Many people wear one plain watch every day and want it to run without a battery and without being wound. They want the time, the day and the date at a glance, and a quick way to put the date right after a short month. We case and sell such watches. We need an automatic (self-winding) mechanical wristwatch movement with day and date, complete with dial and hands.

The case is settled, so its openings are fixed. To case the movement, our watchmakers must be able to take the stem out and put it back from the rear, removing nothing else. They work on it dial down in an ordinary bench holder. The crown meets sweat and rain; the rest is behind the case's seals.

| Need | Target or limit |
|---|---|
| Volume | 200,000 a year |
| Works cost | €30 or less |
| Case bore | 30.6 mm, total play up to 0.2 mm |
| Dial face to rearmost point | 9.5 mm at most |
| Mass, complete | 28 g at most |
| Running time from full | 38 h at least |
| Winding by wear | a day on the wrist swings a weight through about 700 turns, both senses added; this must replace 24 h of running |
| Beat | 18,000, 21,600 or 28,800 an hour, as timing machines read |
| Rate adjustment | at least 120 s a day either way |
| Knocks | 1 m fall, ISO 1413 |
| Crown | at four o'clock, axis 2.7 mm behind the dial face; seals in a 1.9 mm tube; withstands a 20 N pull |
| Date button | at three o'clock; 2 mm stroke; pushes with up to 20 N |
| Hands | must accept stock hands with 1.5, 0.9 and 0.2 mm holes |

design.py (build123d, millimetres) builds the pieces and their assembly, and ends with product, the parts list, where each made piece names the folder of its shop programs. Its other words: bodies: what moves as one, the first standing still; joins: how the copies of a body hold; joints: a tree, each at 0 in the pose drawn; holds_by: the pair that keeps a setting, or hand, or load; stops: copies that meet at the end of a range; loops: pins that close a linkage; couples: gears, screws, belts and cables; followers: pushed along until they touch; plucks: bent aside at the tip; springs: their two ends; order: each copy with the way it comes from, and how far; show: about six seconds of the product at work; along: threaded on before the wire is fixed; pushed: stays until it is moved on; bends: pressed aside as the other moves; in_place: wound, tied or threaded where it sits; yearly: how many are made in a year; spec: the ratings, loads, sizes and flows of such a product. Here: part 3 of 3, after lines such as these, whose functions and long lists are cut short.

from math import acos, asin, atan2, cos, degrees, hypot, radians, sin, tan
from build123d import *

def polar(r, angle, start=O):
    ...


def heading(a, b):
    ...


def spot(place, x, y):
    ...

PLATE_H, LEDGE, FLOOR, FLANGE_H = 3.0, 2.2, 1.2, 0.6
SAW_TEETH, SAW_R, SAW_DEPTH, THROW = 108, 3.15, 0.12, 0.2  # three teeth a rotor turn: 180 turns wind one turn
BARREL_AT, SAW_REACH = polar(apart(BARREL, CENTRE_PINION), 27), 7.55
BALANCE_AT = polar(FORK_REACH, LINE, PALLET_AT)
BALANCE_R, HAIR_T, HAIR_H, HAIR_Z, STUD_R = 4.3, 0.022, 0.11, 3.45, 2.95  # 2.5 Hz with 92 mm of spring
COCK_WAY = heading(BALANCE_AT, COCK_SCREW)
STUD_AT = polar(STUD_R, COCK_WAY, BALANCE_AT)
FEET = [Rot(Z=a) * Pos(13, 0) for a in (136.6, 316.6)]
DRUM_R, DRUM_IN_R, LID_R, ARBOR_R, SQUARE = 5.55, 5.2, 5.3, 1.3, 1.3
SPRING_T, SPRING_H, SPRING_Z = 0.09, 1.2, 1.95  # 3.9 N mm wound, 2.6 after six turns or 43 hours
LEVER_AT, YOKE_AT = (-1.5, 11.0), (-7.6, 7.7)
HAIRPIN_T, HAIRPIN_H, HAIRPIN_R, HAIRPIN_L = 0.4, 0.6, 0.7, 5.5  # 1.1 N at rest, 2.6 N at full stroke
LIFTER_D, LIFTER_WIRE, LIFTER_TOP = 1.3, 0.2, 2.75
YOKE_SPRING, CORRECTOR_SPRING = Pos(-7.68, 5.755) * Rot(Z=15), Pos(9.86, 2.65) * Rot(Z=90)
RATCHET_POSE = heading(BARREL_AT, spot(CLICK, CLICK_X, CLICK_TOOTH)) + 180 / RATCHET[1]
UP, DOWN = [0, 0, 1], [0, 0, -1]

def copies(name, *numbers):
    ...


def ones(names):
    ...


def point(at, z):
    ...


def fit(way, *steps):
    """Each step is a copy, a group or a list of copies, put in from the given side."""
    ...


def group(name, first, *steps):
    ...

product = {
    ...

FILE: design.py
    "springs": [{"copy": f"Hairpin spring-{k}", "from": ["frame", point(spot(place, HAIRPIN_L, -HAIRPIN_R), 0.5)], "to": [body, point(spot(place, HAIRPIN_L, HAIRPIN_R), 0.5)]}
                for k, place, body in ((1, YOKE_SPRING, "yoke"), (2, CORRECTOR_SPRING, "corrector"))]
    + [{"copy": "Lever spring-1", "from": ["frame", point(LEVER_AT, FLOOR)], "to": ["setting lever", point(LEVER_AT, LIFTER_TOP)]},
       {"copy": "Hairspring-1", "from": ["frame", point(STUD_AT, HAIR_Z)], "to": ["balance", point(polar(0.6, COCK_WAY - 110, BALANCE_AT), HAIR_Z)]},
       {"copy": "Mainspring-1", **{end: [body, point(polar(r, RATCHET_POSE, BARREL_AT), SPRING_Z + SPRING_H / 2)]
                                   for end, body, r in (("from", "arbor", ARBOR_R), ("to", "barrel", DRUM_IN_R))}}],
    "order": [
        *group("movement", "Main plate",
               fit(UP, copies("Jewel", 1, 2, 3) + ones("Centre jewel, Lower shock setting"), copies("Steady pin", *range(1, 9))), fit(DOWN, copies("Dowel", 1, 2), "Clutch"),
               group("stem", "Stem", fit([0, 1, 0], "Crown"), fit([0, -1, 0], "Gasket")), fit([0, 1, 0], "@stem"),
               group("setting lever", "Setting lever", fit(UP, "Lever pin")), fit(DOWN, "@setting lever"), fit(UP, "Lever spring", "Lever axle"),
               group("centre", "Centre pinion", fit(DOWN, "Centre wheel")),
               group("barrel", "Barrel", fit(UP, "Barrel arbor"), [{"put": ["Mainspring-1"], "in_place": "wound"}], fit(UP, "Barrel lid")),
               group("centre bridge", "Centre bridge", fit(DOWN, "Centre jewel-2")),
               group("escape", "Escape pinion", fit(DOWN, "Escape wheel")),
               group("third", "Third pinion", fit(UP, "Third wheel")),
               group("fourth", "Fourth pinion", fit(UP, "Fourth wheel")),
               group("pallet", "Pallet arbor", fit(DOWN, "Pallet lever", "Guard pin"), fit(UP, copies("Pallet stone", 1, 2))),
               group("pallet bridge", "Pallet bridge", fit(DOWN, "Jewel-9")),
               group("train bridge", "Train bridge", fit(DOWN, copies("Jewel", 4, 5, 6)), fit(UP, "Jewel-7")),
               fit(UP, "@centre", "@barrel", "@centre bridge", "Small screw-1", "@escape", "@third", "@fourth", "@pallet", "@pallet bridge", "Small screw-2",
                   "@train bridge", copies("Bridge screw", 1, 2, 3), "Click", "Click screw", "Ratchet wheel", "Ratchet screw"),

               group("roller", "Impulse roller", fit(UP, "Impulse jewel")),
               group("balance", "Balance staff", fit(UP, "Balance wheel", "Hairspring"), fit(DOWN, "@roller")),
               group("regulator", "Regulator", fit(DOWN, "Curb pin-1", "Curb pin-2")),
               # The stud is screwed fast, and the spring laid between the curb pins, with the cock upside down on the bench
               group("cock", "Balance cock", fit(UP, "@regulator", "Upper shock setting"), fit(DOWN, "@balance"), fit([*polar(1, COCK_WAY + 90), 0], "Stud screw")),
               fit(UP, "@cock", "Bridge screw-4"),
               group("seconds hand", "Seconds hand", fit(UP, "Seconds pipe")),
               group("minute", "Minute pinion", fit(UP, "Minute wheel")),
               group("calendar", "Calendar finger", fit(UP, "Date wheel")),
               group("day", "Day star", fit(DOWN, "Day disc")),
               group("dial", "Dial", fit(UP, copies("Dial foot", 1, 2))),
               fit(DOWN, "Yoke", "Date corrector", copies("Post", 1, 2), copies("Hairpin spring", 1, 2), "Setting wheel", "Friction spring", "Cannon pinion", "@minute", "Hour wheel", "@calendar",
                   "Date ring", "Jumper plate", "Date guard", copies("Guard screw", 1, 2, 3), "@day"), fit([-1, 0, 0], "Snap ring"),
               group("transmission", "Transmission pinion", fit(UP, "Transmission wheel")),
               group("automatic", "Automatic bridge", fit(UP, ["Jewel-8", "Steady pin-9", "Post-3"], ones("Outer race, Inner race"), copies("Bearing screw", 1, 2, 3), "Rotor hub"),
                     fit(DOWN, "Pawl lever", "Pawl retainer")),
               fit(UP, "@transmission", "@automatic", copies("Automatic screw", 1, 2, 3)), fit(DOWN, "@dial"),
               *[fit([*polar(1, heading(spot(foot, 0, 0), spot(foot, 0, 1))), 0], f"Dial screw-{k}") for k, foot in enumerate(FEET, 1)],
               fit(DOWN, "Hour hand", "Minute hand", "@seconds hand"), fit(UP, "Casing ring", copies("Casing screw", 1, 2)),
               group("rotor", "Rotor plate", fit(UP, "Rotor weight")), fit(UP, "@rotor", "Rotor screw")),
        {"put": copies("Holder jaw", 1, 2) + copies("Holder rod", 1, 2) + ones("Holder screw")}, *fit(UP, "@movement")],
    "spec": {"loads": [{"on": "Crown-1", "newtons": 20, "way": [0, 1, 0]}, {"joint": "corrector", "newtons": 20}]},  # the case's tube takes the crown's side loads
    "show": [{"move": {"balance": 250 * (-1)**k, "rotor": 60 * (k + 1), "transmission": 3 * 60 / SAW_TEETH * (k + 1)}, "seconds": 0.5} for k in range(12)],
}
